Concrete block plants form their blocks on flat production boards. The press needs one empty board per stroke, but the boards come back from the yard in stacks. Our customers want an automatic board feeder for a block press: a forklift sets down a stack, and the machine hands the boards to the press one by one, straight and in time.

It stands in an unheated hall with cement dust and splashed water, inside the line's safety fence. The floor can't be dug out. The truck comes from the end, with forks 125 mm wide. The yard's 3-tonne truck must also be able to set the machine in place. Fitters must be able to work under a raised load carrier that is held mechanically.

We are a medium-sized plant builder. We cut, fold, machine, weld, mould and paint, and local foundries, forges, gear cutters, extruders and catalogue dealers supply the rest.

| Item | Target or limit |
|---|---|
| Board | 1,060 wide, 1,570 along the flow, 26 mm thick, 52 kg |
| Stack | up to 1,000 mm high, 3,000 kg |
| Rate | one board in 14 s |
| Pause for a new full stack | at most 45 s |
| Stack off the centre line | up to 150 mm |
| Board at handover | within 3 mm of the centre line |
| Board's underside at the press conveyor | 1,234 mm above the floor |
| Height, width, length over everything | 2.8, 2.9, 5.2 m |
| Mass | at most 2,800 kg |
| Supply | 400 V, three phases, 50 Hz |
| Volume | 50 a year |
| Works cost | at most €30,000 |

## Design

**Lifting three tonnes without a pit**

The rated stack weighs 3,000 × 9.81 = 29.4 kN, though 38 clean boards come to only 19.4. The press takes boards at 1,234 mm, so the stack must rise as it empties. I put the conveying level at 209 mm, low enough that a 1,000 mm stack passes under the handling gear at 1,209 mm. The lift is then 1,025 mm.

A scissor table would have to fold into the 90 mm or so below the deck. With 1,250 mm arms that is an angle of 4°, and the horizontal force is 29.4 / tan 4.1° = 410 kN. A plain cylinder below needs a pit. So the load hangs: a four-post tower, 2,500 mm high, with a carriage between the posts.

Four corner chains would need two timed shafts. I use two chains, one at the middle of each side, on one shaft of 2 3/8 inch 42CrMo4. Its keyways are cut in line, so both 12-tooth sprockets stay in time. Each chain runs from the carriage over its sprocket, round an idler at the floor and back to the carriage. Two levelling shafts with pinions on racks, and eight flanged wheels on square rails, keep the carriage straight.

I estimate the carriage at 538 kg, so the hoist must pull 3,538 × 9.81 = 34.7 kN. A 4 kW brake motor with a 59:1 cycloidal reducer and a 13 to 21 chain stage gives 36 kN at 96 mm/s. If the stack lies 170 mm aside, one chain carries about 20 kN. Against 142 kN strength that is a factor of 7. The shaft is worst at the drive sprocket's keyway, where the lift chains and the 20 kN drive pull together give up to 2.2 kN m, or about 120 MPa in bending; a fatigue sum with torsion and the keyway's notch must follow before release. The load asks 22 N m at the motor, and the spring brake holds 80.

**A deck that the stack can roll onto**

The stack rolls in on 89 mm steel rollers, ten on the floor conveyor and seven on the carriage, with two idlers at the loading end. A second waiting place would add 1,570 mm and break the length limit, so there is one. The truck's forks pass beside the end stand, where 161 mm of board overhangs its axle ends on each side, and the driver shifts the stack against a backstop.

All 19 rollers share one type of turned hub and one type of sealed bearing. With seven rollers sharing the stack, each deck axle end carries 2.1 kN at 48 mm from its bearing. A 31.7 mm axle then slopes 10 minutes of arc at the bearings, about their limit, and some 12 if the stack lies 150 mm aside; a 25.4 mm one would slope 25 even with a centred stack, too much for a deep-groove bearing. The axles have flats and drop into open slots, so a roller lifts out for service.

Rolling drag of 5 % is 1.47 kN, or 65 N m at the deck's drive. Its 0.37 kW motor gives 86. The floor conveyor needs about 80 N m; its 1.5 kW motor could give 310, and the inverter holds it to 160 to spare the chain in a jam.

Four plates of 25.4 × 101.6 mm stand on edge between the deck rollers and tie the side frames together. They and the rails are notched into each other, because a beam below the rails would bring the deck too near the floor. At the notch an off-centre stack gives about 88 MPa.

**Squaring one board instead of the stack**

Pushing the whole stack sideways across steel rollers at a friction of 0.3 takes 8.8 kN. Pushing only the top board at 0.5 takes 0.26 kN. So two swinging frames hang from the top beams and close on the top board alone.

Their ends sink as they swing in, and may not reach the second board. With 808 mm arms the inner corner sinks 22 mm, within the board's 26. A 600 mm arm would sink 30 and strike the board below. That puts the pivots at 2,045 mm, beside the hoist beams and still well below the height limit.

One worm motor with two crank discs works both arms. The board is squared at the crank's dead centre, so a late stop can't close the arms too far. Closed, they leave 1.5 mm a side; open, they pass a board 170 mm off centre. The cranks' throws are 45 and 55 mm because the rods meet their frames at different heights, and both sides then close alike.

**Getting the board out**

A cylinder with this stroke would stand out as far again when drawn back. I use a trolley in two folded channels, drawn by two 12B chains, with two gravity pawls that ride up over the next board on the way back. The stroke is 1,783 mm from buffer to buffer and leaves the board's trailing edge up to 33 mm beyond the posts. The pawl tips pass 9 mm above the second board, and the rear rail, 7 mm below the feed level, holds that board back.

A board asks roughly 255 N; the drive gives 4.2 kN at 0.3 m/s. That is far too much, but it is the infeed's geared motor again: one type to buy and one spare to keep. The cost aim decides this.

**How fifty a year are made**

Patterns and dies would be spread over few machines, so the cost aim also decides for stock sections, sawn and welded, with laser-cut and folded plate. Most of it is S235. Hollow sections keep the mass down where there is room; the top side beams are solid because the lift chains pass close by. Axles, wheels and pinions are C45, the pawls wear steel. Motors, chains, bearings, sensors and all sprockets but the rollers' are catalogue parts. Slots, shims and take-up screws absorb welding errors, so tower and carriage need no machining after welding.

Most cables from the terminal box climb inside the right rear post or run through the hollow side base. The deck motor's cable hangs behind the boards in a loop of about 90 mm radius, ten times its diameter. The terminal box's glands point down.

**Putting it together and reaching it later**

The tower is welded, painted and anchored first. Then come hoist shaft and motor, trolley and upper drives, and the arms. The carriage slides in from the side, gets its wheels and rollers, and is hung on its chains; the anchor nuts level it. Floor conveyor, end stand, backstop, wiring and mesh guards follow. For work below, the empty deck is set down on four 19 mm pins through the guide rails, with about 1.09 m free under its beams.

**Check against the brief**

- Board and stack: met for size. For 3,000 kg the hoist has 36 kN against 34.7, a thin margin that rests on my carriage estimate and must still cover guide friction and the weight of the catching device asked for below; if these pass 1.3 kN, a larger motor is needed; to be tested.
- Rate: pusher out and back 12.0 s, squaring 1.3, lift step 0.3, together 13.6 s, if the arms open again while the pusher runs. Only 0.4 s is left for ramps. Near the top the hoist creeps at 10 mm/s and the last two boards' steps take about 1.2 and 2.6 s, so the controller raises these boards while the pusher runs back, once the trolley has passed the height sensors, which leaves over 4 s; to be tested.
- New stack: deck down 14 s, roll in 16.5, rise about 1; met at 32 s plus ramps.
- Stack 150 mm aside: met for entry and squaring, about 160 passes. With a full stack the deck rollers' bearings then run a little past their usual slope, so the axles must be made stiffer; the bearings' life is to be tested.
- Handover within 3 mm: 1.5 mm by geometry. The rods are set in half turns of thread, which move an arm up to 1.7 mm at the board; to be tested.
- Handover height 1,234 mm: met by layout. It must hold within 2 mm or the arms touch the wrong board. At 96 mm/s that is 0.02 s, so the hoist needs a slower approach that still fits the 14 s; to be tested.
- Size: met, 2.50 high, 2.56 wide and 4.67 m long.
- Mass: met by estimate, 2,350 kg. Setting it in place with the 3-tonne truck isn't shown: the model still needs lifting points, and the truck's capacity at their load centre must be checked.
- Forks, floor and supply: met, though a 125 mm fork has only 36 mm to spare.
- Mechanical hold for fitters: met, for the empty deck only: even on two of the 42CrMo4 pins its 5.3 kN gives under 200 MPa, against a yield of some 650.
- Dust and water: sealed bearings help, but the motors' protection class and a grease for the cold have yet to be chosen; to be tested.
- Volume: met, as nothing needs special tooling.
- Cost: not costed, so this stays open until prices and hours are summed. Stock sections, shared rollers and the shared motor serve it.

Weak spots remain. The model still has no fall arrester; I rely on chain strength, brake and fence. That won't protect someone who comes through a gate to clear a jam under a raised stack, so before release the carriage must get a device that catches it, fully loaded, if a chain or the drive breaks. This need is missed: what trips the device, what it grips, and what the guide rails and the tower then have to bear must still be worked out. The aligner suits one board width; too wide a board would jam it near dead centre, where the rods' force has no firm limit. The rods need a spring link that yields, and we must ask the buyer for the boards' width tolerance. The stack crosses a 456 mm gap onto the deck, and the rollers beside the gap then carry far more than their share. If half the stack bears on the first deck roller, its axle slopes past what the bearings like, the beam stress can double, and a guide wheel can see over 10 kN unless the racks help. The gap needs a carrying roller, or these axles, beam welds and wheel bearings must be sized for such loads. That crossing is the first thing to test with a full stack.

design.py (build123d, millimetres) builds the pieces and their assembly, and ends with product, the parts list, where each made piece names the folder of its shop programs. Its other words: bodies: what moves as one, the first standing still; joins: how the copies of a body hold; joints: a tree, each at 0 in the pose drawn; stops: copies that meet at the end of a range; loops: pins that close a linkage; couples: gears, screws, belts and cables; cables: drawn only; order: each copy with the way it comes from, and how far; show: about six seconds of the product at work; stands: false if it is held, hung or bolted down; mounted: what a wall, door or bench holds; carries: the load of its use; yearly: how many are made in a year; spec: the ratings, loads, sizes and flows of such a product; drives: what moves each axis; tools: tool points with their payload. Part 1 of 5:

FILE: design.py
"""Automatic pallet feeder for a concrete block press.

A stack of empty boards rolls from the floor conveyor onto a roller deck in a four-post tower. A chain hoist
lifts it, two swinging frames square the top board, and a pusher slides it out at the rear, one board in 14 seconds.
The forklift comes from the conveyor's end, with a fork on each side of it under the boards' overhang, and shifts
the stack sideways against the backstop. For work under the deck, it is emptied and set down on four lock pins.
The machine stands inside the line's fence, whose gates are in the stop circuit.
x runs across the machine, y along the flow, z up; the origin lies on the floor under the tower's middle.
"""
import itertools
import math
from collections import defaultdict
from contextlib import contextmanager
from functools import cache

from build123d import *


IN = 25.4  # bar, tube and plate are stocked in inch sizes
T2, T3, T5, T6, T8, T10, T13, T16, T19 = 1.9, 2.66, 4.76, 6.35, 7.94, 9.53, 12.7, 15.88, 19.05  # sheet and plate
THIN_WALL, WALL, THICK_WALL = IN / 8, T5, T6  # of hollow sections
SMALL, LIGHT, MEDIUM, HEAVY = 1.5 * IN, 2 * IN, 3 * IN, 4 * IN  # sides of bars and hollow sections

# Tower
HEIGHT = 2500
POST, POST_X, POST_Y = 4.75 * IN, 848, 838
OUT_X, OUT_Y = POST_X + POST / 2, POST_Y + POST / 2  # outer faces of the posts
GAP_X, GAP_Y = POST_X - POST / 2, POST_Y - POST / 2  # inner faces
POST_L = HEIGHT - T5 - T16
POST_Z = T16 + POST_L / 2
FOOT, FOOT_BOLTS, ANCHOR_HOLE = 250, 190, 18  # M16 floor anchors
BASE_H = 2.5 * IN  # side beams, which lie on the feet
BASE_TOP = T16 + BASE_H
END_BASE_Z = 86  # front and rear beams
FASCIA_Z, FASCIA_LIP, FASCIA_R = 1995, 40, 2
TOP_BEAM, SIDE_BEAM, SIDE_BEAM_W = 5 * IN, 6 * IN, IN
CROSS_Y, CROSS_HOLE_X, CROSS_HOLE = 241, 420, 12
CROSS_OUT = CROSS_Y + HEAVY / 2
REAR_Y = OUT_Y - LIGHT / 2
REAR_RAIL_TOP, STACK_GUIDE_X, STACK_GUIDE_TOP = 1227, 205, 1180
FEED_Z = REAR_RAIL_TOP + 7  # underside of the board that is pushed; the rear rail holds back the one below
ENTRY_Z, ENTRY_TOP, ENTRY_X, ENTRY_Y, ENTRY_FLAT = 150, 1300, 700, -770, 34  # flared plates on the front posts
CABLE_HOLE, CABLE_UP_Z, CABLE_DOWN_Z, CABLE_OUT_Z = 50, 440, 340, 2260  # cable ways in the right rear post
CONDUIT_Y, CONDUIT_Z, CONDUIT_HOLE, CONDUIT_MOUTH = 640, BASE_TOP - BASE_H / 2, 32, 40  # and in the beam at its foot

# Chains to ISO 606: pitch, roller, inner width, plate thickness, plate height, pin, width over the pins, tooth width
CHAIN_10B = (15.875, 10.16, 9.65, 1.6, 14.7, 5.08, 19.6, 9.0)
CHAIN_12B = (19.05, 12.07, 11.68, 1.8, 16.1, 5.72, 22.7, 11.0)
CHAIN_100H = (31.75, 19.05, 18.9, 4.8, 30.0, 9.54, 44.0, 18.0)
PUSH_TAB = (13.1, 19.05, 6)  # K2 attachments: height over the pins, holes from the chain's middle, screw
SEAT_PLAY = 0.25  # of a chain roller in its tooth gap

# Pillow blocks: bore, centre height, length, width, bolt centres, slot, foot, overall height, ring length, its short end, its rim
UCP205 = (IN, 36.5, 140, 38, 105, 13, 15, 71, 34.1, 14.3, 33.8)
UCP207 = (1.375 * IN, 47.6, 167, 48, 127, 17, 18, 93, 42.9, 17.5, 46.7)
UCP212 = (2.375 * IN, 69.8, 241, 70, 184, 20, 25, 138, 65.1, 25.4, 75.6)
# Sealed ball bearings: bore, rim of the inner ring, outside, width, ball. The 6206 has an inch bore
WHEEL_BEARING, AXLE_BEARING = (20, 27, 42, 12, 6.35), (1.25 * IN, 40.4, 62, 16, 9.53)  # 6004 and 6206-20
WHEEL_SEAT_R, HUB_SEAT_R = [(size[2] - 0.02) / 2 for size in (WHEEL_BEARING, AXLE_BEARING)]  # N7
# Shim rings to DIN 988: bore, outside, thickness. One more or less takes up what the gap in a weldment is out
ROLLER_RING, WHEEL_RING, IDLER_SHIM_RING = (32, 45, 2), (20, 28, 2), (16, 22, 1)
END_CHAMFER = 0.4  # of shafts
HUB_PLAY, KEY_PLAY = 0.02, 0.06  # H7 bores and D10 keyways, which slide onto their shafts
SET_SCREW, SET_SCREW_L, PIN_D, PIN_L, PIN_HUB = 8, 8, 8, 60, 58  # spring pins are sold 8.6 across and close up in H12 holes
KEY_8, KEY_10, KEY_12, KEY_18 = (8, 7, 4, 3.3), (10, 8, 5, 3.3), (12, 8, 5, 3.3), (18, 11, 7, 4.4)  # DIN 6885: width, height, depth in shaft and hub
BUFFER_D, BUFFER_H, BUFFER_STUD, BUFFER_PAD = 50, 30, 28, 56
SHIM = T3  # changed for a thicker or thinner one to set a bearing
MOTOR_SLOT, MOTOR_SHIFT = 20, 8  # a geared motor slides 2 in and 18 out to tension its chain

# Geared motors. Cycloidal: ring, centre height, shaft, its length, key, ratio, eccentricity, foot hole. Motor: body, length, flange, terminal box
CYCLO_4, CYCLO_6 = (235, 150, 40, 52, KEY_12, 35, 1.5, 14), (340, 200, 65, 90, KEY_18, 59, 1.3, 18)
CYCLO_FOOT, CYCLO_FOOT_L, CYCLO_BOLTS, CYCLO_ROWS, CYCLO_BACK = 26, 300, 130, (120, 250), 220  # the last four grow with the ring
CYCLO_PINS, CYCLO_DISCS, CYCLO_DISC_W = 85, (153, 175), 19
MOTOR_1500, MOTOR_4000 = (175, 365, 190, 120), (225, 470, 250, 130)
MOTOR_1100, MOTOR_370 = (195, 262, 240, 96), (136, 215, 105, 80)
# Right-angle gearboxes: offset of the motor, half width, back, front, bottom, top, motor face, shaft
WORM_90, HYPOID = (90, 65, 100, 130, 100, 78, 98, 35), (15, 43, 55, 62, 55, 55, 75, 25)
WORM_90_FEET, WORM_90_RATIO, HYPOID_RATIO, CROWN_R = (140, 90), 60, 40, 44
DECK_FLANGE, DECK_FLANGE_BOLTS = 90, 60  # output flange of the deck's box, from its middle

# Rollers and floor conveyor
ROLLER_D, ROLLER_TEETH, DECK_PITCH, FLOOR_PITCH = 3.5 * IN, 12, 14 * CHAIN_10B[0], 12 * CHAIN_10B[0]
RAIL_X, FLOOR_RAIL_X = 358, 225  # inner face of a conveyor rail: deck and end stand, floor
HUB_L, HUB_FLANGE, HUB_SEAT, HUB_BORE = 32, 4, 26, 54
TUBE_SEAT, HUB_PLUG = 83.2, 83.1  # a tube's ends are sized for the hubs
END_FLOAT = 0.5  # at each end of a roller
ROLLER_GAP, IDLER_GAP, LOOP_GAP = 26, 3 + END_FLOAT, 14  # from a rail to the hub of a conveyor's roller, of the stand's, and to the chain
LOOP_X, FLOOR_LOOP_X = RAIL_X - LOOP_GAP, FLOOR_RAIL_X - LOOP_GAP
ROLLER_SPROCKET_BORE, SPROCKET_NECK, SPROCKET_NECK_L, SPROCKET_RECESS = 37.5, 44, 7, 50
SPACER_D, SPACER_BORE, SHORT_SPACER, AXLE_SPACER_D, AXLE_SPACER_BORE = IN, 20.6, 15, 36, 32.1
LONG_SPACER, STAND_SPACER = [gap + HUB_SEAT - AXLE_BEARING[3] - END_FLOAT for gap in (ROLLER_GAP, IDLER_GAP)]
AXLE_D = AXLE_BEARING[0] - 0.04  # the standing inner rings slide on
AXLE_FLATS, AXLE_PLAY, AXLE_END = 20, 2, 11  # an axle's flats begin so far inside a rail's face, and end so far beyond it
AXLE_SLOT, AXLE_SEAT_R, AXLE_SLOT_R, AXLE_SLOT_DEPTH = 22, 16, 3.25, 14  # the open slot that it drops into
SLEEPER_TOP, BED_H, PEDESTAL_H = T13 + LIGHT, 2.5 * IN, 2.25 * IN  # the sleepers lie on pads; bearers and pedestals stand on them
SLEEPER_YS, SLEEPER_LEFT, SLEEPER_RIGHT, END_SLEEPER_Y = (-1440, -1075), -FLOOR_RAIL_X - LIGHT, 1090, -2850
PAD_L, PAD_W, PAD_SHIFT, PAD_HOLE, PAD_XS = 110, 80, 25, 14, (-170, 170, 930)  # a pad stands out on one side, for its anchor
COUNTER_Y, COUNTER_Z = -1035, SLEEPER_TOP + PEDESTAL_H + UCP205[1]
COUNTER_FROM, COUNTER_TO, COUNTER_KEY, PEDESTAL_XS = FLOOR_LOOP_X - 44, 714, 40, (305, 640)
DECK_HUB, DECK_KEY, COUNTER_HUB = 26, 22, 45  # sprockets over their hubs
FLOOR_TEETH, FLOOR_LINKS = 15, 232  # head and tail wheels are larger than the rollers', so that the return run passes under those
FLOOR_R, ROLLER_R = [CHAIN_10B[0] / 2 / math.sin(math.pi / teeth) for teeth in (FLOOR_TEETH, ROLLER_TEETH)]
FLOOR_Z = COUNTER_Z + FLOOR_R - ROLLER_R  # axes of the floor rollers
CONVEY_Z = FLOOR_Z + ROLLER_D / 2
FLOOR_ROLLERS = [COUNTER_Y - 7 * CHAIN_10B[0] - k * FLOOR_PITCH for k in range(10)]  # the last one, beyond the tail wheel, runs free
TAIL_Y, TAIL_SLOT, TAIL_SHIFT, TAIL_RING = COUNTER_Y - (FLOOR_LINKS - FLOOR_TEETH) / 2 * CHAIN_10B[0], 36, 14, 22  # the tail wheel slides 4 in and 32 out
SLIDER, SLIDER_BOLT_Y, SLIDER_THREAD, DRAW_PLATE_H, TAIL_ROD = (1.25 * IN, 60, SMALL), 12, 20, 40, 210
RETURN_RAIL, WEAR_STRIP, FLOOR_WEAR_L = (IN, 1560, T6), (8, 2.4), 1620  # under the chain's lower run, and over its rollers in the upper one
FLOOR_RAIL_H, FLOOR_RAIL_L = 5.5 * IN, 1900
FLOOR_RAIL_Y, FLOOR_RAIL_Z = (FLOOR_ROLLERS[0] + FLOOR_ROLLERS[-1]) / 2, SLEEPER_TOP + FLOOR_RAIL_H / 2
RAIL_RISE = SLEEPER_TOP + FLOOR_RAIL_H - FLOOR_Z  # a floor rail's top, and each chain guard's underside, over the roller axes
GUARD_LAP, GUARD_R, FLOOR_SKIRT, GUARD_SCREW_DROP = 24, 2, 112, 22  # chain guards, 4 below the boards
FLOOR_GUARD_SCREWS = [k * FLOOR_PITCH for k in (-4, -2, 2, 4)]
INFEED_X, INFEED_NOSE, INFEED_TEETH, INFEED_LINKS = 705, 745, 19, 46
INFEED_Z = SLEEPER_TOP + BED_H + CYCLO_4[1]
BEARER_L, BEARER_Y, BEARER_HOLE, NUT_BAR = 460, -1275, 10, (1.25 * IN, 300, 0.625 * IN)
STAND_Y, STAND_L, STAND_H, STAND_R, STAND_PITCH = -3314, 265, 186, 8, 170
STAND_WEB_H, STAND_WEB_PLAY, STAND_WEB_SNIPE = 90, 0.5, 10  # the cross member at the stand's rear edge

# Boards and backstop
BOARD, BOARDS, STACK_Y = (1060, 1570, 26), 5, -2670
STOP_D, STOP_WALL, STOP_H, STOP_PITCH, STOP_X, STOP_Y = 4.5 * IN, 4, 1340, 343, -592, -2745
STRIP_W, STRIP_L, LEG_W, LEG_L = 130, 816, 100, 575
BRACE_W, BRACE_TOP, BRACE_REACH = 52, 1275, 560

# Hoist
CHAIN_X, LIFT_TEETH, LIFT_LINKS = 846, 12, 140
LIFT_R = CHAIN_100H[0] / 2 / math.sin(math.pi / LIFT_TEETH)
HOIST_BEARING_X, HOIST_Z, BEARING_PAD, KEEPER = 770, 2211, (3.5 * IN, 310, IN), (70, IN, 0.75 * IN)
PAD_TOP = HOIST_Z - UCP212[1] - SHIM
RETURN_Z = HOIST_Z - (LIFT_LINKS - LIFT_TEETH) / 2 * CHAIN_100H[0]
HOIST_SHAFT_D, HOIST_SHAFT_L = UCP212[0], 1736
PRIMARY_X, PRIMARY_TEETH, PRIMARY_LINKS, HOIST_NOSE = 695, (21, 13), 54, 670
LIFT_HUB, PRIMARY_HUB, MOTOR_HUB = (58, 13), (86, 25), 80  # a hub's length with the teeth, and beyond them on the other side
LIFT_KEY, HOIST_KEY = (830.5, 63), (675, 110)  # middle and length
HOIST_PLATE_TOP, HOIST_PLATE_W = FASCIA_Z + TOP_BEAM, 320
JACK_BLOCK, JACK_Z, JACK_GAP, JACK_ROWS = (LIGHT, T19, 1.25 * IN), 14, 32, (165, 370)  # the rows lie back from the reducer's nose
RETURN_GAP, RETURN_FOOT, RETURN_R, RETURN_SLOT = 50, 170, 32, 24

# Carriage
DECK_Z = 385
OVERRUN, UNDERRUN = 30, 6  # its caps lie so far above the height at which the last board is fed, its buffers so far below the floor rollers' level
LIFT_DOWN, LIFT_UP = DECK_Z - FLOOR_Z, FEED_Z + OVERRUN - DECK_Z - ROLLER_D / 2
DECK_ROLLERS = [-690 + k * DECK_PITCH for k in range(7)]
DECK_RAIL_L, DECK_RAIL_Y = 1420, DECK_ROLLERS[3]
GUARD_STEP, GUARD_FLANGE, DECK_GUARD_L = 13, 29, 1380  # the deck's chain guard steps up from the rail's top
GUARD_SCREW_X, DECK_GUARD_SCREWS = 31, (-540, -180, 180, 540)
DECK_RISE = RAIL_RISE - GUARD_STEP  # the frame's top over the roller axes
DECK_RAIL_Z, DECK_FRONT = DECK_Z + DECK_RISE - HEAVY / 2, DECK_RAIL_Y - DECK_RAIL_L / 2
DECK_BEAM_YS = (-370, -111, 111, 300)  # from the deck's middle: between the rollers, and clear of the aligner's arms
DECK_BEAM_T, DECK_BEAM_PLAY = IN, 0.4  # beams and rails are notched into each other
CHAIN_RELIEF, CHAIN_WINDOW, CHAIN_WINDOW_DROP = 18, (26, 30), 40  # for the deck chain's upper and lower runs, from the roller axes
DECK_DROP, DECK_LINKS = 20, 192  # its drive sprocket lies lower than the rollers
DECK_PLATE_FROM, DECK_PLATE_TO, DECK_PLATE_H, DECK_PLATE_YS, DECK_PLATE_Z = 560, 838, 96, (580, 670), 348
MODULE, PINION_TEETH, PINION_W, PINION_L = 4, 18, 30, 56
BACKLASH, MESH_GAP = 0.8, 0.8  # together they let a pinion come 1.9 nearer its rack, so that the wheels' flanges, with 1.35, guide the carriage
RACK_H, RACK_L, RACK_Y, RACK_GAPS, LEVEL_Z = 1.75 * IN, 1450, 810, 115, 595
RACK_X = OUT_X + RACK_H - MODULE  # pitch line
RACK_Z = LEVEL_Z + 22 * math.pi * MODULE
LEVEL_X, LEVEL_L, LEVEL_PAD, LEVEL_PAD_T = RACK_X + MODULE * PINION_TEETH / 2 + MESH_GAP, 1660, 170, 1.375 * IN
SIDE_OUT = LEVEL_X - UCP207[1] - SHIM - LEVEL_PAD_T  # outer face of the uprights
SIDE_X, SIDE_IN = SIDE_OUT - HEAVY / 2, SIDE_OUT - HEAVY
INNER_Y, OUTER_Y, UPRIGHT_Z, UPRIGHT_TOP = 180, 530, 318, 865
SIDE_Y = OUTER_Y + LIGHT / 2
SILL_IN = SIDE_IN - LIGHT
DIAGONAL_ANGLE = 22  # the diagonals are mitred to the rails' front ends, and run back to the front uprights
GUIDE_Y = GAP_Y - SMALL  # running face of a guide rail
WHEEL_TREAD, WHEEL_FLANGE, WHEEL_W, WHEEL_GROOVE, WHEEL_BORE = 70, 88, 54, 40.8, 36
WHEEL_Y, WHEEL_ZS = GUIDE_Y - WHEEL_TREAD / 2 - 0.1, (390, 820)
CHEEK_GAP, CHEEK_H, CHEEK_END, CHEEK_R, CHEEK_SLOT = 3 * SHORT_SPACER + 2 * (WHEEL_BEARING[3] + WHEEL_RING[2]), 90, 735, 12, 5
GUIDE_TOP = WHEEL_ZS[1] + CHEEK_H / 2 + LIFT_UP
SHELF_Z, WINDOW = 590, (64, 52)  # underside of the plate for the lower anchor; the way of the chain's free run
ANCHOR_D, ANCHOR_L, ANCHOR_EYE, ANCHOR_THREAD = 24, 165, 22, 135  # the two anchors of a chain take up over two pitches between them
ANCHOR_ZS = (RETURN_Z + 10 * CHAIN_100H[0], RETURN_Z + 25 * CHAIN_100H[0])  # the chain's end pins
RIDING_ZS = (ANCHOR_ZS[0] - 8 * CHAIN_100H[0], ANCHOR_ZS[1] + 28 * CHAIN_100H[0])  # the links up to these pins lie in the anchors' way, and travel with them
LOCK_Z, LOCK_D, LOCK_L, LOCK_HEAD, LOCK_HOLE, LOCK_BAR_W = 1100, 19, 92, (1.125 * IN, 16), 19.5, 44  # lock pins
HOLDER, HOLDER_PITCH, HOLDER_Z = 80, 36, 1000  # where they are kept
BUFFER_Y = (INNER_Y + OUTER_Y) / 2
SCREEN_X, SCREEN_L, SCREEN_ZS, SCREEN_BAR, SCREEN_ACCESS = 1036, 1780, (356, 848), 1.25 * IN, 18
MESH_WIRE, MESH_PITCH = 3, (50, 23)

# Transfer frame and pusher
TRACK_X, TRACK_FLANGE, TRACK_H, TRACK_R, TRACK_FRONT = 427, 57, 4 * IN, 8, -1400
TRACK_Z = 1340 + TRACK_H / 2
TRACK_TOP = TRACK_Z + TRACK_H / 2
PUSH_SHAFT_Y, PUSH_SHAFT_L, PUSH_BEARING_X = 1150, 860, 397
TRACK_REAR = PUSH_SHAFT_Y - UCP207[1] - T19
PUSH_X, PUSH_TEETH, PUSH_LINKS, PUSH_HUB, IDLER_RING = 240, 21, 266, 42, 60
SLEEVE_D, SLEEVE_WALL, IDLER_THREAD = 1.875 * IN, 5.9, 32
PUSH_R = CHAIN_12B[0] / 2 / math.sin(math.pi / PUSH_TEETH)
PUSH_IDLER_Y = PUSH_SHAFT_Y - (PUSH_LINKS - PUSH_TEETH) / 2 * CHAIN_12B[0]
TAKE_UP_X, TAKE_UP_SLOT, TAKE_UP_ROD, TIP_PLATE_W = 362, 130, 270, 85
TIP_BLOCK, TIP_BOLT_X = (SMALL, IN, 0.875 * IN), 393  # the idler axle passes between two of them
TIP_BOLT_Z = (TRACK_H - TIP_BLOCK[2]) / 2 - T6
OUTRIGGER_H, OUTRIGGER_Z, LAP_PLATE, LAP_X = 3.5 * IN, 1385, (76, 120), 797
TIE_W, TIE_H, TIE_Z, TIE_FACES, TIE_BUFFER_X = 1.25 * IN, 1.75 * IN, 1377, (-1070, 965), 356
TROLLEY_Y = PUSH_SHAFT_Y - 27.5 * CHAIN_12B[0]  # the middle of an outer link
TROLLEY_HALF, TROLLEY_H, TROLLEY_WHEELS, TROLLEY_OUT = 96, 88, 140, TRACK_X - TRACK_FLANGE - 1.2  # guided by the lower flanges
TRACK_ROLLER_D, TRACK_ROLLER_W, TRACK_ROLLER_IN = 85, 25, 386
TRACK_ROLLER_Z = TRACK_Z - TRACK_H / 2 + T6 + TRACK_ROLLER_D / 2
PUSH_RANGE = (TIE_FACES[0] + BUFFER_H + TROLLEY_HALF - TROLLEY_Y, TIE_FACES[1] - BUFFER_H - TROLLEY_HALF - TROLLEY_Y)
PAWL_X, PAWL_Y, PAWL_DROP, PAWL_TIP, PAWL_PIN_L, PAWL_HOLE, PAWL_LIFT = 190, 30, 50, (62, -72), 30, 12.2, 32
RISER_X, RISER_L = 391, 220
BRIDGE_TOP, PUSH_BRIDGE_TOP = TRACK_TOP + SMALL + T13, TRACK_TOP + HEAVY + T13
ALIGN_BRIDGE_W, PUSH_BRIDGE_W = 300, 340
PUSH_DRIVE_X, PUSH_NOSE, PUSH_DRIVE_TEETH, PUSH_DRIVE_LINKS = 310, 270, 17, 68
PUSH_MOTOR_Z = PUSH_BRIDGE_TOP + CYCLO_4[1]

# Aligner
PIVOT_X, PIVOT_Z, PIVOT_PAD, PIVOT_D, PIVOT_L, BUSH_D, BUSH_L = 520, 2045, 60, 20, 40, 23, 25
ARM_Y = CROSS_OUT + IN + PIVOT_L / 2
ARM_L, ARM_W, EYE_H, RUNG_DROPS = 808, 2.5 * IN, 64, (290, 620)  # an arm's end meets the top board only, and passes over the one below
CRANK_Z, CRANK_Y = BRIDGE_TOP + WORM_90[4], 72
CRANK_D, CRANK_W, CRANK_HUB, CRANK_L = 140, 16, 56, 30
THROWS, LEVERS = (45, 55), (412, 504)  # right and left: equal ratios, so that both sides close alike
ROD_D, ROD_L, ROD_THREAD, ROD_SPACER, ROD_SPACER_BORE, BALL_W = 0.75 * IN, 532, 32, 21, 12.5, 16
ROD_Y = CRANK_Y + CRANK_W + ROD_SPACER + BALL_W / 2
STILE_Y = ROD_Y + BALL_W / 2 + ROD_SPACER + T19 / 2
SQUARED, SQUARING_PLAY = 74, 1.5  # the crank turns so much further to its inner dead centre, where the arms leave the board so much a side

# Electrics
SENSOR_D, SENSOR_BARREL, SENSOR_L, SENSOR_NUT, SENSOR_GAP = 18, 56, 68, 4, 2.5  # each is clamped in a slot by two nuts, to set its place and gap
SENSOR_SLOT, TAB_W, TAB_L, TAB_REACH, TAB_SLOT, TRACK_SLOT = 18.5, 60, 160, 138, 16, 24
LIFT_SENSOR_Y, LIFT_SENSOR_ZS = 667, (WHEEL_ZS[0] - CHEEK_H / 2 - LIFT_DOWN, GUIDE_TOP - OVERRUN + 4)
LIMIT_PITCH, LIMIT_RUN = 42, 6  # a final limit switch stands beside each lift switch, and trips so much later
ENCODER_D, ENCODER_L, ENCODER_SHAFT = 58, 40, 10
TRACK_SENSOR_LEAD = (TROLLEY_WHEELS + TRACK_ROLLER_D) / 2 - 25  # a roller trips it 25 before the buffers
TRACK_SENSOR_YS = (TROLLEY_Y + PUSH_RANGE[0] - TRACK_SENSOR_LEAD, TROLLEY_Y + PUSH_RANGE[1] + TRACK_SENSOR_LEAD)
SWITCH_PLATE_R, SWITCH_PLATE_BOLTS, SWITCH_ARC, SWITCH_LEAD = 78, 100, (-8, 204), 9  # the last two in degrees of the crank
BOARD_SENSOR_Y, FLOOR_SENSOR_Z, STACK_SENSOR = 480, 162, (85, 225)
HUB_Y, HUB_BOLTS = 620, 148  # sensor hub on the left track
BOX, BOX_X, BOX_Z, BOX_BOLTS = (300, 200, 120), 750, 680, (70, 236)
STOP_BUTTON_Z, STOP_BUTTON_BOLTS, CLIP_Z = 1200, (40, 54), 740
LOOP_ARM, LOOP_ARM_Z, LOOP_BOTTOM = (200, SMALL, T6), 368, 140  # the deck's cable hangs from this arm and from the post
EARTH_Z, EARTH_Y, PEDESTAL_EARTH = 250, -710, (50, 16)  # on the cable post, side base and pedestal

UP = (Align.CENTER, Align.CENTER, Align.MIN)
PLANES = {"X": Plane.YZ, "Y": Plane.ZX, "Z": Plane.XY}
PITCHES = {4: 0.7, 5: 0.8, 6: 1, 8: 1.25, 10: 1.5, 12: 1.75, 16: 2, 20: 2.5, 24: 3}
CLEAR = {4: 4.5, 5: 5.5, 6: 6.6, 8: 9, 10: 11, 12: 13.5, 16: 17.5, 20: 20.5, 24: 26}


def tap_drill(d):
    return {4: 3.3, 8: 6.8, 12: 10.2}.get(d, d - PITCHES.get(d, 1))


def toward(at, along):
    return Plane(at, z_dir=along).location


def hole(at, along, d, depth):
    """Cuts a round hole into the piece that is being built."""
    with Locations(toward(at, along)):
        Cylinder(d / 2, depth, align=UP, mode=Mode.SUBTRACT)


def blind_thread(at, along, d, depth):
    """A tapped hole, with the tap drill's run-on and point below it."""
    core, floor = tap_drill(d), depth + 3 * PITCHES[d]
    hole(at, along, d, depth)
    hole(at, along, core, floor)
    with Locations(toward(at, along) * Pos(0, 0, floor)):
        Cone(core / 2, 0, 0.3 * core, align=UP, mode=Mode.SUBTRACT)


def box_tube(axis, size, wall=WALL):
    """A sawn hollow section along an axis, about its middle; size is x, y, z."""
    k = "XYZ".index(axis)
    w, h = size[(k + 1) % 3], size[(k + 2) % 3]
    with BuildPart() as tube:
        with BuildSketch(PLANES[axis]):
            RectangleRounded(w, h, 2 * wall)
            RectangleRounded(w - 2 * wall, h - 2 * wall, wall, mode=Mode.SUBTRACT)
        extrude(amount=size[k] / 2, both=True)
    return tube.part


def round_tube(d, bore, length):
    with BuildPart() as tube:
        with BuildSketch():
            Circle(d / 2)
            Circle(bore / 2, mode=Mode.SUBTRACT)
        extrude(amount=length / 2, both=True)
    return tube.part


def shaft_bar(d, length, align=Align.CENTER):
    """Round bar along z with both ends chamfered."""
    with BuildPart() as bar:
        Cylinder(d / 2, length, align=(Align.CENTER, Align.CENTER, align))
        chamfer(bar.edges().filter_by(GeomType.CIRCLE), END_CHAMFER)
    return bar.part


def plate(w, h, t, holes=(), d=0, corner=4, slot=0):
    """A rectangular plate that lies on z = 0; with slot its holes are drawn out along y."""
    with BuildPart() as flat:
        with BuildSketch():
            RectangleRounded(w, h, corner) if corner else Rectangle(w, h)
            if holes:
                with Locations(*holes):
                    SlotCenterToCenter(slot, d, rotation=90, mode=Mode.SUBTRACT) if slot else Circle(d / 2, mode=Mode.SUBTRACT)
        extrude(amount=t)
    return flat.part


def folded(fold, length):
    """Sheet folded along y, about its middle; fold is its middle line in x and z, its thickness and inner radius."""
    line, t, radius = fold
    with BuildPart() as sheet:
        with BuildSketch(Plane.XZ):
            with BuildLine():
                FilletPolyline(*line, radius=radius + t / 2)
            trace(line_width=t)
        extrude(amount=length / 2, both=True)
    return sheet.part


def turned(section):
    """A piece of revolution about z; section is its outline in r and z."""
    with BuildPart() as round_piece:
        with BuildSketch(Plane.XZ):
            Polygon(*section, align=None)
        revolve(axis=Axis.Z)
    return round_piece.part


def grid(w, h):
    return [(x * w / 2, y * h / 2) for x in (-1, 1) for y in (-1, 1)]


# Chain drives. A loop runs clockwise round its wheels, each given as y, z and teeth.

def pitch_radius(chain, teeth):
    return chain[0] / 2 / math.sin(math.pi / teeth)


def spans(chain, wheels):
    """For each wheel: the angle at which the chain leaves it, the pitches to the next wheel, and those round that wheel."""
    leave, runs = [], []
    for (y0, z0, n0), (y1, z1, n1) in zip(wheels, wheels[1:] + wheels[:1]):
        apart, step = math.hypot(y1 - y0, z1 - z0), pitch_radius(chain, n0) - pitch_radius(chain, n1)
        leave.append(math.degrees(math.atan2(z1 - z0, y1 - y0) + math.acos(step / apart)))
        runs.append(math.sqrt(apart ** 2 - step ** 2) / chain[0])
    wraps = [(a - b) % 360 * wheel[2] / 360 for a, b, wheel in zip(leave, leave[1:] + leave[:1], wheels[1:] + wheels[:1])]
    return list(zip(leave, runs, wraps))


def taut(chain, links, wheels_at, near, far):
    """The wheels, with the movable one set so that a chain of so many links is taut."""
    for _ in range(40):
        middle = (near + far) / 2
        if sum(run + wrap for _, run, wrap in spans(chain, wheels_at(middle))) < links:
            near = middle
        else:
            far = middle
    return wheels_at(near)


def lay(chain, wheels, first):
    """The chain's pins, and the angle of a tooth gap on each wheel, when the first wheel has one at the angle first."""
    parts, pins, gaps = spans(chain, wheels), [], {}
    s = (parts[0][0] - first) * wheels[0][2] / 360 % 1
    for k, (leave, run, wrap) in enumerate(parts):
        (y0, z0, n0), (y1, z1, n1) = wheels[k], wheels[(k + 1) % len(wheels)]
        out = Vector(1, 0).rotate(Axis.Z, leave)
        while s < run:
            pins.append(Vector(y0, z0) + out * pitch_radius(chain, n0) + out.rotate(Axis.Z, -90) * s * chain[0])
            s += 1
        s -= run
        gaps[(k + 1) % len(wheels)] = leave - s * 360 / n1
        while s < wrap:
            pins.append(Vector(y1, z1) + out.rotate(Axis.Z, -s * 360 / n1) * pitch_radius(chain, n1))
            s += 1
        s -= wrap
    return pins[:round(sum(run + wrap for _, run, wrap in parts))], [first] + [gaps[k] for k in range(1, len(wheels))]


HOIST_MOTOR_Z = HOIST_PLATE_TOP + CYCLO_6[1]
LIFT_LOOP = (CHAIN_100H, [(0, HOIST_Z, LIFT_TEETH), (0, RETURN_Z, LIFT_TEETH)], 0)
PRIMARY_LOOP = (CHAIN_100H, taut(CHAIN_100H, PRIMARY_LINKS, lambda y: [(0, HOIST_Z, PRIMARY_TEETH[0]), (y, HOIST_MOTOR_Z, PRIMARY_TEETH[1])], 400, 700), 0)
PUSH_LOOP = (CHAIN_12B, [(PUSH_SHAFT_Y, TRACK_Z, PUSH_TEETH), (PUSH_IDLER_Y, TRACK_Z, PUSH_TEETH)], -90)
PUSH_DRIVE_LOOP = (CHAIN_12B, taut(CHAIN_12B, PUSH_DRIVE_LINKS, lambda y: [(PUSH_SHAFT_Y, TRACK_Z, PUSH_DRIVE_TEETH), (y, PUSH_MOTOR_Z, INFEED_TEETH)], 1000, 600), -90)
FLOOR_LOOP = (CHAIN_10B, [(COUNTER_Y, COUNTER_Z, FLOOR_TEETH), (TAIL_Y, COUNTER_Z, FLOOR_TEETH)], 90)
INFEED_LOOP = (CHAIN_12B, taut(CHAIN_12B, INFEED_LINKS, lambda y: [(COUNTER_Y, COUNTER_Z, INFEED_TEETH), (y, INFEED_Z, INFEED_TEETH)], -1150, -1450), 90)
DECK_LOOP = (CHAIN_10B, taut(CHAIN_10B, DECK_LINKS, lambda y: [(DECK_ROLLERS[0], DECK_Z, ROLLER_TEETH), (DECK_ROLLERS[-1], DECK_Z, ROLLER_TEETH), (y, DECK_Z - DECK_DROP, ROLLER_TEETH)], 700, 800), 90)
HOIST_MOTOR_Y, PUSH_MOTOR_Y, INFEED_Y, DECK_MOTOR_Y = PRIMARY_LOOP[1][1][0], PUSH_DRIVE_LOOP[1][1][0], INFEED_LOOP[1][1][0], DECK_LOOP[1][2][0]


def cyclo_bolts(size):
    """Foot bolts of a cycloidal reducer: across its axis, and back from its nose."""
    k = size[0] / CYCLO_4[0]
    return [(side * round(CYCLO_BOLTS * k), round(row * k)) for row in CYCLO_ROWS for side in (-1, 1)]


def gap_outline(chain, teeth):
    """One flank of a tooth gap to ISO 606 along +x: its tip and foot, the root's radius, and the radii of seat and flank."""
    seat, flank, r = chain[1] / 2 + SEAT_PLAY, 0.12 * chain[1] * (teeth + 2), pitch_radius(chain, teeth)
    way = Vector(-1, 0).rotate(Axis.Z, 45 / teeth - 60)
    foot, centre = Vector(r, 0) + way * seat, Vector(r, 0) + way * (seat + flank)
    return centre + (foot - centre).rotate(Axis.Z, math.degrees(0.45 * chain[0] / flank)), foot, r - seat, seat, flank


def tooth_gaps(chain, teeth):
    tip, foot, root, _, flank = gap_outline(chain, teeth)
    with BuildSketch() as gap:
        with BuildLine():
            ThreePointArc(foot, (root, 0), (foot.X, -foot.Y))
            RadiusArc(foot, tip, -flank)
            RadiusArc((foot.X, -foot.Y), (tip.X, -tip.Y), flank)
            Polyline(tip, (root + 1.5 * chain[0], 0), (tip.X, -tip.Y))
        make_face()
    with BuildSketch() as gaps:
        with PolarLocations(0, teeth):
            add(gap.sketch)
    return gaps.sketch


def tip_diameter(chain, teeth):
    return round(2 * pitch_radius(chain, teeth) + 0.4 * chain[0])


# Tower

def make_post():
    return box_tube("Z", (POST, POST, POST_L), THICK_WALL)


def make_cable_post():
    with BuildPart() as post:
        add(make_post())
        for z in (CABLE_UP_Z, CABLE_DOWN_Z):
            hole((0, POST / 2, z - POST_Z), (0, -1, 0), CABLE_HOLE, THICK_WALL)
        hole((-POST / 2, 0, CABLE_OUT_Z - POST_Z), (1, 0, 0), CABLE_HOLE, THICK_WALL)
        hole((0, -POST / 2, CONDUIT_Z - POST_Z), (0, 1, 0), CONDUIT_MOUTH, THICK_WALL)  # into the side base
        hole((-POST / 2, 0, CLIP_Z - POST_Z), (1, 0, 0), 5, THICK_WALL)  # M5, cable clip
        for x, z in [(0, EARTH_Z - BOX_Z), *grid(*BOX_BOLTS)]:  # M6, earth screw and terminal box
            hole((x, POST / 2, BOX_Z + z - POST_Z), (0, -1, 0), 6, THICK_WALL)
        for x, z in grid(*STOP_BUTTON_BOLTS)[::3]:  # M4, stop button
            hole((-x, POST / 2, STOP_BUTTON_Z + z - POST_Z), (0, -1, 0), 4, THICK_WALL)
    return post.part


def make_foot():
    return plate(FOOT, FOOT, T16, grid(FOOT_BOLTS, FOOT_BOLTS) + [(0, 0)], ANCHOR_HOLE, 10)  # the middle hole vents the post


def make_post_cap():
    return plate(POST, POST, T5, corner=2 * THICK_WALL)


def make_side_base():
    with BuildPart() as beam:
        add(box_tube("Y", (HEAVY, 2 * GAP_Y, BASE_H), THICK_WALL))
        for y in (-1, 1):
            hole((0, y * BUFFER_Y, BASE_H / 2), (0, 0, -1), CLEAR[12], THICK_WALL)  # for a buffer's stud
            hole((-HEAVY / 2, y * CONDUIT_Y, 0), (1, 0, 0), CONDUIT_HOLE, THICK_WALL)  # the beam is a conduit
        hole((-HEAVY / 2, EARTH_Y, 0), (1, 0, 0), 6, THICK_WALL)  # M6, earth screw
    return beam.part


def make_buffer_pad():
    return plate(BUFFER_PAD, BUFFER_PAD, T13, [(0, 0)], 10)  # M10


def make_front_base():
    return box_tube("X", (2 * GAP_X, HEAVY, HEAVY))


def make_rear_rail():
    return box_tube("X", (2 * GAP_X, LIGHT, HEAVY))


def make_rear_base():
    return box_tube("X", (2 * GAP_X, LIGHT, HEAVY), THICK_WALL)


def make_stack_guide():
    return box_tube("Z", (HEAVY, LIGHT, STACK_GUIDE_TOP - END_BASE_Z + HEAVY / 2))


def make_side_beam():
    with BuildPart() as beam:  # solid, to leave the lift chain room
        Box(SIDE_BEAM_W, 2 * GAP_Y, SIDE_BEAM)
    return beam.part


def make_end_beam():
    return box_tube("X", (2 * GAP_X, LIGHT, TOP_BEAM))


def make_cross_beam():
    with BuildPart() as beam:
        add(box_tube("X", (2 * (OUT_X - SIDE_BEAM_W), HEAVY, TOP_BEAM)))
        for x in (-1, 1):
            hole((x * CROSS_HOLE_X, -HEAVY / 2, PIVOT_Z - FASCIA_Z - TOP_BEAM / 2), (0, 1, 0), CROSS_HOLE, WALL)
    return beam.part


def make_saddle():
    return box_tube("Y", (MEDIUM, 2 * CROSS_Y - HEAVY, HEAVY), THICK_WALL)


def make_bearing_pad():
    return plate(*BEARING_PAD, [(0, y * UCP212[4] / 2) for y in (-1, 1)], 16, 0)  # M16, UCP212


def make_keeper():
    return plate(*KEEPER, corner=0)  # takes the hoist chain's pull off the bearing's bolts


def shim(size):
    return plate(size[3], size[2], SHIM, [(0, y * size[4] / 2) for y in (-1, 1)], CLEAR[16], 0.3 * size[3])


def make_hoist_shim():
    return shim(UCP212)  # levels the hoist shaft


def make_level_shim():
    return shim(UCP207)  # sets the pinion's backlash


HOIST_PLATE_L = OUT_Y - LIGHT - CROSS_OUT
HOIST_PLATE_AT = (HOIST_NOSE - sum(row for _, row in cyclo_bolts(CYCLO_6)) / 4, CROSS_OUT + HOIST_PLATE_L / 2)


def make_hoist_plate():
    bolts = [(HOIST_NOSE - row - HOIST_PLATE_AT[0], HOIST_MOTOR_Y + MOTOR_SHIFT + side - HOIST_PLATE_AT[1]) for side, row in cyclo_bolts(CYCLO_6)]
    return plate(HOIST_PLATE_W, HOIST_PLATE_L, T19, bolts, CLEAR[16], 0, MOTOR_SLOT)


def make_jack_block():
    with BuildPart() as block:  # its screw tensions the hoist chain and keeps the motor from slewing
        Box(*JACK_BLOCK, align=UP)
        hole((0, JACK_BLOCK[1] / 2, JACK_Z), (0, -1, 0), 12, JACK_BLOCK[1])  # M12
    return block.part


def make_pivot_pad():
    with BuildPart() as pad:
        Box(PIVOT_PAD, 2.5 * IN, IN, align=UP)
        hole((0, 0, IN), (0, 0, -1), 16, IN)  # M16, shoulder screw
    return pad.part


FASCIA_FOLD = ([(T2 / 2, 0), (T2 / 2, HEIGHT - FASCIA_Z - T2 / 2), (-FASCIA_LIP, HEIGHT - FASCIA_Z - T2 / 2)], T2, FASCIA_R)


def fascia(length, lip_length):
    with BuildPart() as panel:
        add(folded(FASCIA_FOLD, length))
        with Locations(*[(0, y * (lip_length + length) / 4, HEIGHT - FASCIA_Z - T5) for y in (-1, 1)]):  # the lip stops short of the post caps
            Box(4 * FASCIA_LIP, (length - lip_length) / 2, T5, align=UP, mode=Mode.SUBTRACT)
    return panel.part


def make_front_fascia():
    return fascia(2 * (OUT_X + T2), 2 * GAP_X - 2)


def make_side_fascia():
    return fascia(2 * OUT_Y, 2 * GAP_Y - 2)


ENTRY_FOLD = ([(-T5 / 2, 0), (-T5 / 2, ENTRY_FLAT), (ENTRY_X - GAP_X, OUT_Y + ENTRY_Y)], T5, 6)


def make_entry_guide():
    return folded(ENTRY_FOLD, ENTRY_TOP - ENTRY_Z)


def make_guide_rail():
    with BuildPart() as rail:
        Box(SMALL, SMALL, GUIDE_TOP - BASE_TOP, align=UP)
        hole((0, SMALL / 2, LOCK_Z - BASE_TOP), (0, -1, 0), LOCK_HOLE, SMALL)  # for a lock pin
    return rail.part


LOCK_OUTSIDE = [(LOCK_D / 2 - 1.5, -LOCK_L), (LOCK_D / 2, 1.5 - LOCK_L), (LOCK_D / 2, 0), (LOCK_HEAD[0] / 2, 0), (LOCK_HEAD[0] / 2, LOCK_HEAD[1])]


def make_lock_pin():
    return turned([(0, -LOCK_L), *LOCK_OUTSIDE, (0, LOCK_HEAD[1])])


def make_pin_holder():
    return plate(HOLDER, HOLDER, T6, grid(HOLDER_PITCH, HOLDER_PITCH), LOCK_D + 1)


def make_rail_cap():
    return plate(HEAVY, MEDIUM, T13, corner=3)  # the lift's upper stop


def make_rack():
    half, slope = (math.pi * MODULE + BACKLASH) / 4, math.tan(math.radians(20))
    with BuildPart() as rack:
        with Locations((0, 0, MODULE - RACK_H)):
            Box(RACK_L, SMALL, RACK_H, align=UP)
        with BuildSketch(Plane.XZ):
            with GridLocations(math.pi * MODULE, 0, RACK_GAPS, 1):
                root, tip = half - 1.25 * MODULE * slope, half + MODULE * slope
                Polygon((-root, -1.25 * MODULE), (root, -1.25 * MODULE), (tip, MODULE), (-tip, MODULE), align=None)
        extrude(amount=SMALL, both=True, mode=Mode.SUBTRACT)
    return rack.part


def make_return_bracket():
    rise = RETURN_Z - BASE_TOP
    with BuildPart() as bracket:
        with BuildSketch() as outline:
            Trapezoid(RETURN_FOOT, rise + 1.4 * RETURN_R, 68, align=(Align.CENTER, Align.MIN))
            fillet(outline.vertices().group_by(Axis.Y)[-1], RETURN_R)
            with Locations((0, rise - RETURN_SLOT / 2 - (CLEAR[16] - 16) / 2)):
                SlotCenterToCenter(RETURN_SLOT, CLEAR[16], rotation=90, mode=Mode.SUBTRACT)  # the chain draws the idler's bolt against its upper end
        extrude(amount=T8)
    return bracket.part


def make_sensor_tab():
    return plate(TAB_L, TAB_W, T5, [(TAB_REACH - TAB_L / 2, 0)], SENSOR_SLOT, 3, TAB_SLOT)


LIMIT_TAB_L = TAB_L + LIMIT_PITCH


def make_limit_tab():
    return plate(LIMIT_TAB_L, TAB_W, T5, [(TAB_REACH + k * LIMIT_PITCH - LIMIT_TAB_L / 2, 0) for k in (0, 1)], SENSOR_SLOT, 3, TAB_SLOT)


# Hoist shaft

HOIST_KEYWAYS = [(-LIFT_KEY[0], LIFT_KEY[1]), HOIST_KEY, LIFT_KEY]


def keyway(d, key, z, length):
    """Cuts a closed keyway into the +x side of a shaft along z."""
    with Locations(Plane((d / 2 - key[2], 0, z), x_dir=(0, 0, 1), z_dir=(1, 0, 0)).location):
        add(parallel_key(key, length), mode=Mode.SUBTRACT)


def make_hoist_shaft():
    with BuildPart() as shaft:  # one bar, its keyways in line, which times the two lift chains
        add(shaft_bar(HOIST_SHAFT_D, HOIST_SHAFT_L))
        for x, length in HOIST_KEYWAYS:
            keyway(HOIST_SHAFT_D, KEY_18, x, length)
    return shaft.part


# Transfer frame and pusher

TRACK_L = TRACK_REAR - TRACK_FRONT
TRACK_Y = TRACK_FRONT + TRACK_L / 2
TRACK_FOLD = ([(-TRACK_FLANGE, (T6 - TRACK_H) / 2), (-T6 / 2, (T6 - TRACK_H) / 2), (-T6 / 2, (TRACK_H - T6) / 2), (-TRACK_FLANGE, (TRACK_H - T6) / 2)], T6, TRACK_R)


def make_track():
    with BuildPart() as track:
        add(folded(TRACK_FOLD, TRACK_L))
        with BuildSketch(Plane.YZ):
            with Locations((PUSH_IDLER_Y - TRACK_Y - TAKE_UP_SLOT / 2 + 5, 0)):
                SlotCenterToCenter(TAKE_UP_SLOT, CLEAR[16])
        extrude(amount=-T6, mode=Mode.SUBTRACT)
    return track.part


def make_sensor_track():
    with BuildPart() as track:
        add(make_track())
        with BuildSketch(Plane.YZ):
            with Locations(*[(y - TRACK_Y, 0) for y in TRACK_SENSOR_YS]):
                SlotCenterToCenter(TRACK_SLOT, SENSOR_SLOT)
        extrude(amount=-T6, mode=Mode.SUBTRACT)
        for y in (-1, 1):  # M5, sensor hub
            hole((0, HUB_Y + y * HUB_BOLTS / 2 - TRACK_Y, 0), (-1, 0, 0), 5, T6)
    return track.part


def make_outrigger():
    return box_tube("X", (GAP_X - TRACK_X, LIGHT, OUTRIGGER_H))


def make_lap_plate():
    return plate(*LAP_PLATE, T10)


def make_tie():
    with BuildPart() as tie:
        Box(2 * (TRACK_X - T6), TIE_W, TIE_H)
        for x in (-1, 1):  # M10, buffers
            hole((x * TIE_BUFFER_X, TIE_W / 2, 0), (0, -1, 0), 10, TIE_W)
    return tie.part


def make_tip_plate():
    middle = TRACK_X - TIP_PLATE_W / 2
    with BuildPart() as tip:
        add(plate(TIP_PLATE_W, TRACK_H, T10, [(TIP_BOLT_X - middle, z * TIP_BOLT_Z) for z in (-1, 1)], CLEAR[10]))
        hole((TAKE_UP_X - middle, 0, 0), (0, 0, 1), CLEAR[12], T10)
    return tip.part


def make_tip_block():
    with BuildPart() as block:
        Box(*TIP_BLOCK)
        hole((0, TIP_BLOCK[1] / 2, 0), (0, -1, 0), 10, TIP_BLOCK[1])  # M10
    return block.part


def make_tail_plate():
    return plate(2 * (TRACK_X - PUSH_BEARING_X), LEVEL_PAD, T19, [(0, y * UCP207[4] / 2) for y in (-1, 1)], 16)  # M16, UCP207


def make_riser():
    return box_tube("Y", (SMALL, RISER_L, SMALL), THIN_WALL)


def make_tall_riser():
    return box_tube("Y", (SMALL, RISER_L, HEAVY), THIN_WALL)


def make_aligner_bridge():
    with BuildPart() as bridge:
        add(plate(2 * (RISER_X + IN), ALIGN_BRIDGE_W, T13, grid(*WORM_90_FEET), CLEAR[12]))
        for x in (-1, 1):  # M6, switch plate
            blind_thread((x * SWITCH_PLATE_BOLTS / 2, ALIGN_BRIDGE_W / 2, T13 / 2), (0, -1, 0), 6, 14)
    return bridge.part


def make_switch_plate():
    drop = CRANK_Z - BRIDGE_TOP + T13 / 2
    with BuildPart() as holder:  # the slot follows the rear crank pin
        with BuildSketch() as outline:
            Circle(SWITCH_PLATE_R)
            Rectangle(2 * SWITCH_PLATE_R, drop + 12, align=(Align.CENTER, Align.MAX))
            fillet(outline.vertices().group_by(Axis.Y)[0], 4)
            SlotArc(Edge.make_circle(THROWS[1], start_angle=SWITCH_ARC[0], end_angle=SWITCH_ARC[1]), SENSOR_SLOT, mode=Mode.SUBTRACT)
            with Locations(*[(x * SWITCH_PLATE_BOLTS / 2, -drop) for x in (-1, 1)]):
                Circle(CLEAR[6] / 2, mode=Mode.SUBTRACT)
        extrude(amount=T5)
    return holder.part


def make_pusher_bridge():
    with BuildPart() as bridge:
        add(plate(2 * (RISER_X + IN), PUSH_BRIDGE_W, T13, [(PUSH_NOSE - row, side - MOTOR_SHIFT) for side, row in cyclo_bolts(CYCLO_4)], CLEAR[12], slot=MOTOR_SLOT))
        with BuildSketch():
            with Locations((PUSH_DRIVE_X, PUSH_BRIDGE_W / 2)):
                SlotOverall(0.8 * PUSH_BRIDGE_W, LIGHT, rotation=90)  # for the drive chain
        extrude(amount=T13, mode=Mode.SUBTRACT)
    return bridge.part


PUSH_PIN = PUSH_HUB - CHAIN_12B[7] / 2 - 14  # cross pin from the teeth's middle


def make_pusher_shaft():
    with BuildPart() as shaft:
        add(shaft_bar(UCP207[0], PUSH_SHAFT_L))
        for z in (PUSH_PIN - PUSH_X, PUSH_X - PUSH_PIN, PUSH_DRIVE_X - PUSH_PIN):
            hole((UCP207[0] / 2, 0, z), (-1, 0, 0), PIN_D, UCP207[0])
    return shaft.part


def make_idler_axle():
    half = TRACK_X - T6 - IDLER_SHIM_RING[2]
    with BuildPart() as axle:
        add(shaft_bar(UCP207[0], 2 * half))
        for z in (-1, 1):
            blind_thread((0, 0, z * half), (0, 0, -z), 16, IDLER_THREAD)
            hole((UCP207[0] / 2, 0, z * TAKE_UP_X), (-1, 0, 0), 12, UCP207[0])  # M12, take-up screw
    return axle.part


def make_idler_sleeve():
    return round_tube(SLEEVE_D, SLEEVE_D - 2 * SLEEVE_WALL, 2 * PUSH_X - IDLER_RING)

def make_trolley_beam():
    return box_tube("X", (2 * (TROLLEY_OUT - T10), LIGHT, LIGHT))


def make_trolley_side():
    return plate(2 * TROLLEY_HALF, TROLLEY_H, T10, [(x * TROLLEY_WHEELS / 2, TRACK_ROLLER_Z - TRACK_Z + (TRACK_H - TROLLEY_H) / 2) for x in (-1, 1)], CLEAR[16], 6)


def make_chain_block():
    with BuildPart() as block:
        Box(2.25 * IN, SMALL, IN, align=UP)
        for x, y in grid(2 * PUSH_TAB[1], CHAIN_12B[0]):  # M6, K2 attachments
            blind_thread((x, y, 0), (0, 0, 1), PUSH_TAB[2], 16)
    return block.part


def make_pawl_lug():
    with BuildPart() as lug:
        with BuildSketch() as outline:
            Polygon((-PAWL_Y - 20, PAWL_DROP), (-18, -18), (18, -18), (18, 18), (20 - PAWL_Y, PAWL_DROP), align=None)
            fillet(outline.vertices().group_by(Axis.Y)[0], 12)
            Circle(PAWL_HOLE / 2, mode=Mode.SUBTRACT)
        extrude(amount=T8)
    return lug.part


def make_pawl():
    y, z = PAWL_TIP
    corner = 2 * WALL * (1 - math.sqrt(0.5))  # the middle of the beam's round edge
    horn = Vector(LIGHT / 2 - PAWL_Y - corner, PAWL_DROP + corner).rotate(Axis.Z, -PAWL_LIFT)
    with BuildPart() as pawl:  # its tail bears under the beam when it pushes; on the way back it rides up over a board, as far as its horn lets it
        with BuildSketch() as outline:
            Polygon((-PAWL_Y - 10, PAWL_DROP), (-PAWL_Y - 10, PAWL_DROP - 14), (-14, -10), (y - 14, z), (y, z), (y, z + 24), (18, 8), (horn.X + 8, horn.Y - 10), (horn.X, horn.Y), (-2, 26), (6 - PAWL_Y, PAWL_DROP), align=None)
            fillet(outline.vertices().group_by(Axis.Y)[0], 3)
            Circle(PAWL_HOLE / 2, mode=Mode.SUBTRACT)
        extrude(amount=T13 / 2, both=True)
    return pawl.part


# Aligner

def make_arm_eye():
    with BuildPart() as eye:
        Box(ARM_W, SMALL, EYE_H)
        hole((0, SMALL / 2, 0), (0, -1, 0), BUSH_D, SMALL)  # H7, reamed in line after welding
    return eye.part


def make_arm():
    return box_tube("Z", (ARM_W, SMALL, ARM_L - EYE_H / 2), THIN_WALL)


def make_rung():
    return box_tube("Y", (SMALL, 2 * ARM_Y - SMALL, SMALL), THIN_WALL)


STILE_DROP = sum(RUNG_DROPS) / 2


def make_stile():
    with BuildPart() as stile:
        Box(LIGHT, T19, RUNG_DROPS[1] - RUNG_DROPS[0] - SMALL)
        for lever in LEVERS:  # M12, for the right or the left rod
            hole((0, T19 / 2, STILE_DROP - lever), (0, -1, 0), 12, T19)
    return stile.part


def hub_bore(shaft, length):
    r = (shaft + HUB_PLAY) / 2
    return [(r + 1, length), (r, length - 1), (r, 0)]


CRANK_OUTSIDE = [(CRANK_HUB / 2 - 1, CRANK_L), (CRANK_HUB / 2, CRANK_L - 1), (CRANK_HUB / 2, CRANK_W), (CRANK_D / 2 - 1, CRANK_W), (CRANK_D / 2, CRANK_W - 1), (CRANK_D / 2, 0)]
CRANK_BORE = hub_bore(WORM_90[7], CRANK_L)
CRANK_SCREW = (CRANK_W + CRANK_L) / 2


def hub_keyway(d, key):
    """Cuts a keyway along +x through a hub about z."""
    Box(d / 2 + key[3], key[0] + KEY_PLAY, 300, align=(Align.MIN, Align.CENTER, Align.CENTER), mode=Mode.SUBTRACT)


def make_crank():
    with BuildPart() as crank:
        add(turned(CRANK_OUTSIDE + CRANK_BORE[::-1]))
        hub_keyway(WORM_90[7], KEY_10)
        for x in (THROWS[0], -THROWS[1]):  # M12
            hole((x, 0, CRANK_W), (0, 0, -1), 12, CRANK_W)
        hole((0, CRANK_HUB / 2, CRANK_SCREW), (0, -1, 0), SET_SCREW, CRANK_HUB / 2)
    return crank.part


def make_rod():
    with BuildPart() as rod:
        Cylinder(ROD_D / 2, ROD_L)
        for z in (-1, 1):
            blind_thread((0, 0, z * ROD_L / 2), (0, 0, -z), 12, ROD_THREAD)
    return rod.part


def make_rod_spacer():
    return round_tube(ROD_D, ROD_SPACER_BORE, ROD_SPACER)


# Carriage

def make_upright():
    return box_tube("Z", (HEAVY, LIGHT, UPRIGHT_TOP - UPRIGHT_Z))


def make_side_bar():
    with BuildPart() as bar:
        Box(T13, 2 * SIDE_Y, LIGHT)
    return bar.part


def anchor_plate(width, length):
    with BuildPart() as flat:
        add(plate(width, length, T16, [(CHAIN_X - SIDE_X, -LIFT_R)], CLEAR[ANCHOR_D]))
        with BuildSketch():
            with Locations((CHAIN_X - SIDE_X, LIFT_R)):
                RectangleRounded(*WINDOW, 8)
        extrude(amount=T16, mode=Mode.SUBTRACT)
    return flat.part


def make_top_plate():
    return anchor_plate(HEAVY + 2 * T13, 2 * SIDE_Y)


def make_shelf():
    return anchor_plate(HEAVY, 2 * INNER_Y - LIGHT)


def slanted_end(corner, angle):
    """Saws a piece off along an upright plane through corner; angle is the way in which the new face looks, from +x."""
    split(bisect_by=Plane(corner, z_dir=Vector(1, 0).rotate(Axis.Z, angle)), keep=Keep.BOTTOM)


DIAGONAL_L = (SIDE_IN - RAIL_X) / math.cos(math.radians(DIAGONAL_ANGLE))  # along its front face
MITRE = 45 + DIAGONAL_ANGLE / 2  # of rail and diagonal, from a square cut
SILL_FRONT = DECK_FRONT + (SILL_IN - RAIL_X) * math.tan(math.radians(DIAGONAL_ANGLE)) + LIGHT / math.cos(math.radians(DIAGONAL_ANGLE))


def make_sill():
    length = SIDE_Y - SILL_FRONT
    with BuildPart() as sill:
        add(box_tube("Y", (LIGHT, length, HEAVY)))
        slanted_end((-LIGHT / 2, -length / 2), DIAGONAL_ANGLE - 90)  # it ends on the diagonal's back
    return sill.part


def make_deck_beam():
    """Its origin lies at the roller axes' height. Under the rated stack the four let the side frames lean in by 1.2 at the upper wheels."""
    with BuildPart() as beam:  # as high as the frame
        with BuildSketch():
            with Locations((0, DECK_RISE)):
                Rectangle(2 * SILL_IN, HEAVY, align=(Align.CENTER, Align.MAX))
            with Locations(*[(x * (RAIL_X + LIGHT / 2), 0) for x in (-1, 1)]):
                Rectangle(LIGHT + DECK_BEAM_PLAY, HEAVY, align=(Align.CENTER, Align.MIN), mode=Mode.SUBTRACT)  # the rails lie in these notches
            with Locations((RAIL_X, CHAIN_RELIEF)):
                Rectangle(2 * LOOP_GAP, HEAVY, align=(Align.MAX, Align.MIN), mode=Mode.SUBTRACT)
            with Locations((LOOP_X, -CHAIN_WINDOW_DROP)):
                RectangleRounded(*CHAIN_WINDOW, 4, mode=Mode.SUBTRACT)
        extrude(amount=DECK_BEAM_T / 2, both=True)
    return beam.part


def axle_slot(rise):
    """An axle's round lies on its floor and the flats between its sides; it is open at the top."""
    with BuildSketch() as slot:
        with Locations((0, AXLE_SEAT_R - AXLE_D / 2)):
            Circle(AXLE_SEAT_R)
        Rectangle(AXLE_SLOT, 3 * AXLE_SEAT_R, mode=Mode.INTERSECT)
        Rectangle(AXLE_SLOT, rise, align=(Align.CENTER, Align.MIN))
        fillet(slot.vertices().group_by(Axis.Y)[0], AXLE_SLOT_R)
    return slot.sketch


def axle_places(rollers):
    return [y - (rollers[0] + rollers[-1]) / 2 for y in rollers]


def conveyor_rail(length, height, rise, rollers):
    """A rail with its roller side toward -x, and its top by rise over the roller axes."""
    slot = axle_slot(rise)
    with BuildPart() as rail:
        add(box_tube("Y", (LIGHT, length, height), THICK_WALL))
        with BuildSketch(Plane.YZ.offset(-LIGHT / 2)):
            with Locations(*[(y, height / 2 - rise) for y in axle_places(rollers)]):
                add(slot)
        extrude(amount=AXLE_SLOT_DEPTH, mode=Mode.SUBTRACT)
    return rail.part


BEAM_NOTCH_W = DECK_BEAM_T + DECK_BEAM_PLAY


def beam_notches(side):
    """Along the right or the left rail, which is turned end for end."""
    return sorted(side * y for y in DECK_BEAM_YS)


def deck_rail(side):
    with BuildPart() as rail:
        add(conveyor_rail(DECK_RAIL_L, HEAVY, DECK_RISE, DECK_ROLLERS))
        slanted_end((-LIGHT / 2, -side * DECK_RAIL_L / 2), side * (MITRE - 90))
        with BuildSketch(Plane.YZ):  # the beams pass through, and are welded to the rail's sides and bottom
            with Locations(*[(y, -DECK_RISE) for y in beam_notches(side)]):
                SlotCenterToCenter(HEAVY, BEAM_NOTCH_W, rotation=90)
        extrude(amount=LIGHT / 2, both=True, mode=Mode.SUBTRACT)
    return rail.part


def make_deck_rail():
    return deck_rail(-1)


def make_deck_drive_rail():
    with BuildPart() as rail:
        add(deck_rail(1))
        for y in DECK_GUARD_SCREWS:  # M6
            hole((GUARD_SCREW_X - LIGHT / 2, y, HEAVY / 2), (0, 0, -1), 6, THICK_WALL)
        for y in DECK_PLATE_YS:  # the motor plate's nuts go in at the open end
            hole((LIGHT / 2, y - DECK_RAIL_Y, DECK_PLATE_Z - DECK_RAIL_Z), (-1, 0, 0), CLEAR[12], THICK_WALL)
    return rail.part


def make_diagonal():
    """Its front face runs along x from the origin, which lies at the deck's front corner."""
    with BuildPart() as brace:
        with Locations((DIAGONAL_L / 2, LIGHT / 2)):
            add(box_tube("X", (DIAGONAL_L + 2 * LIGHT, LIGHT, HEAVY), THICK_WALL))
        slanted_end((0, 0), 180 - MITRE)
        slanted_end((DIAGONAL_L, 0), -DIAGONAL_ANGLE)
    return brace.part


def make_buffer_bar():
    with BuildPart() as bar:
        Box(LIGHT, OUTER_Y - INNER_Y - LIGHT, T13, align=UP)
    return bar.part
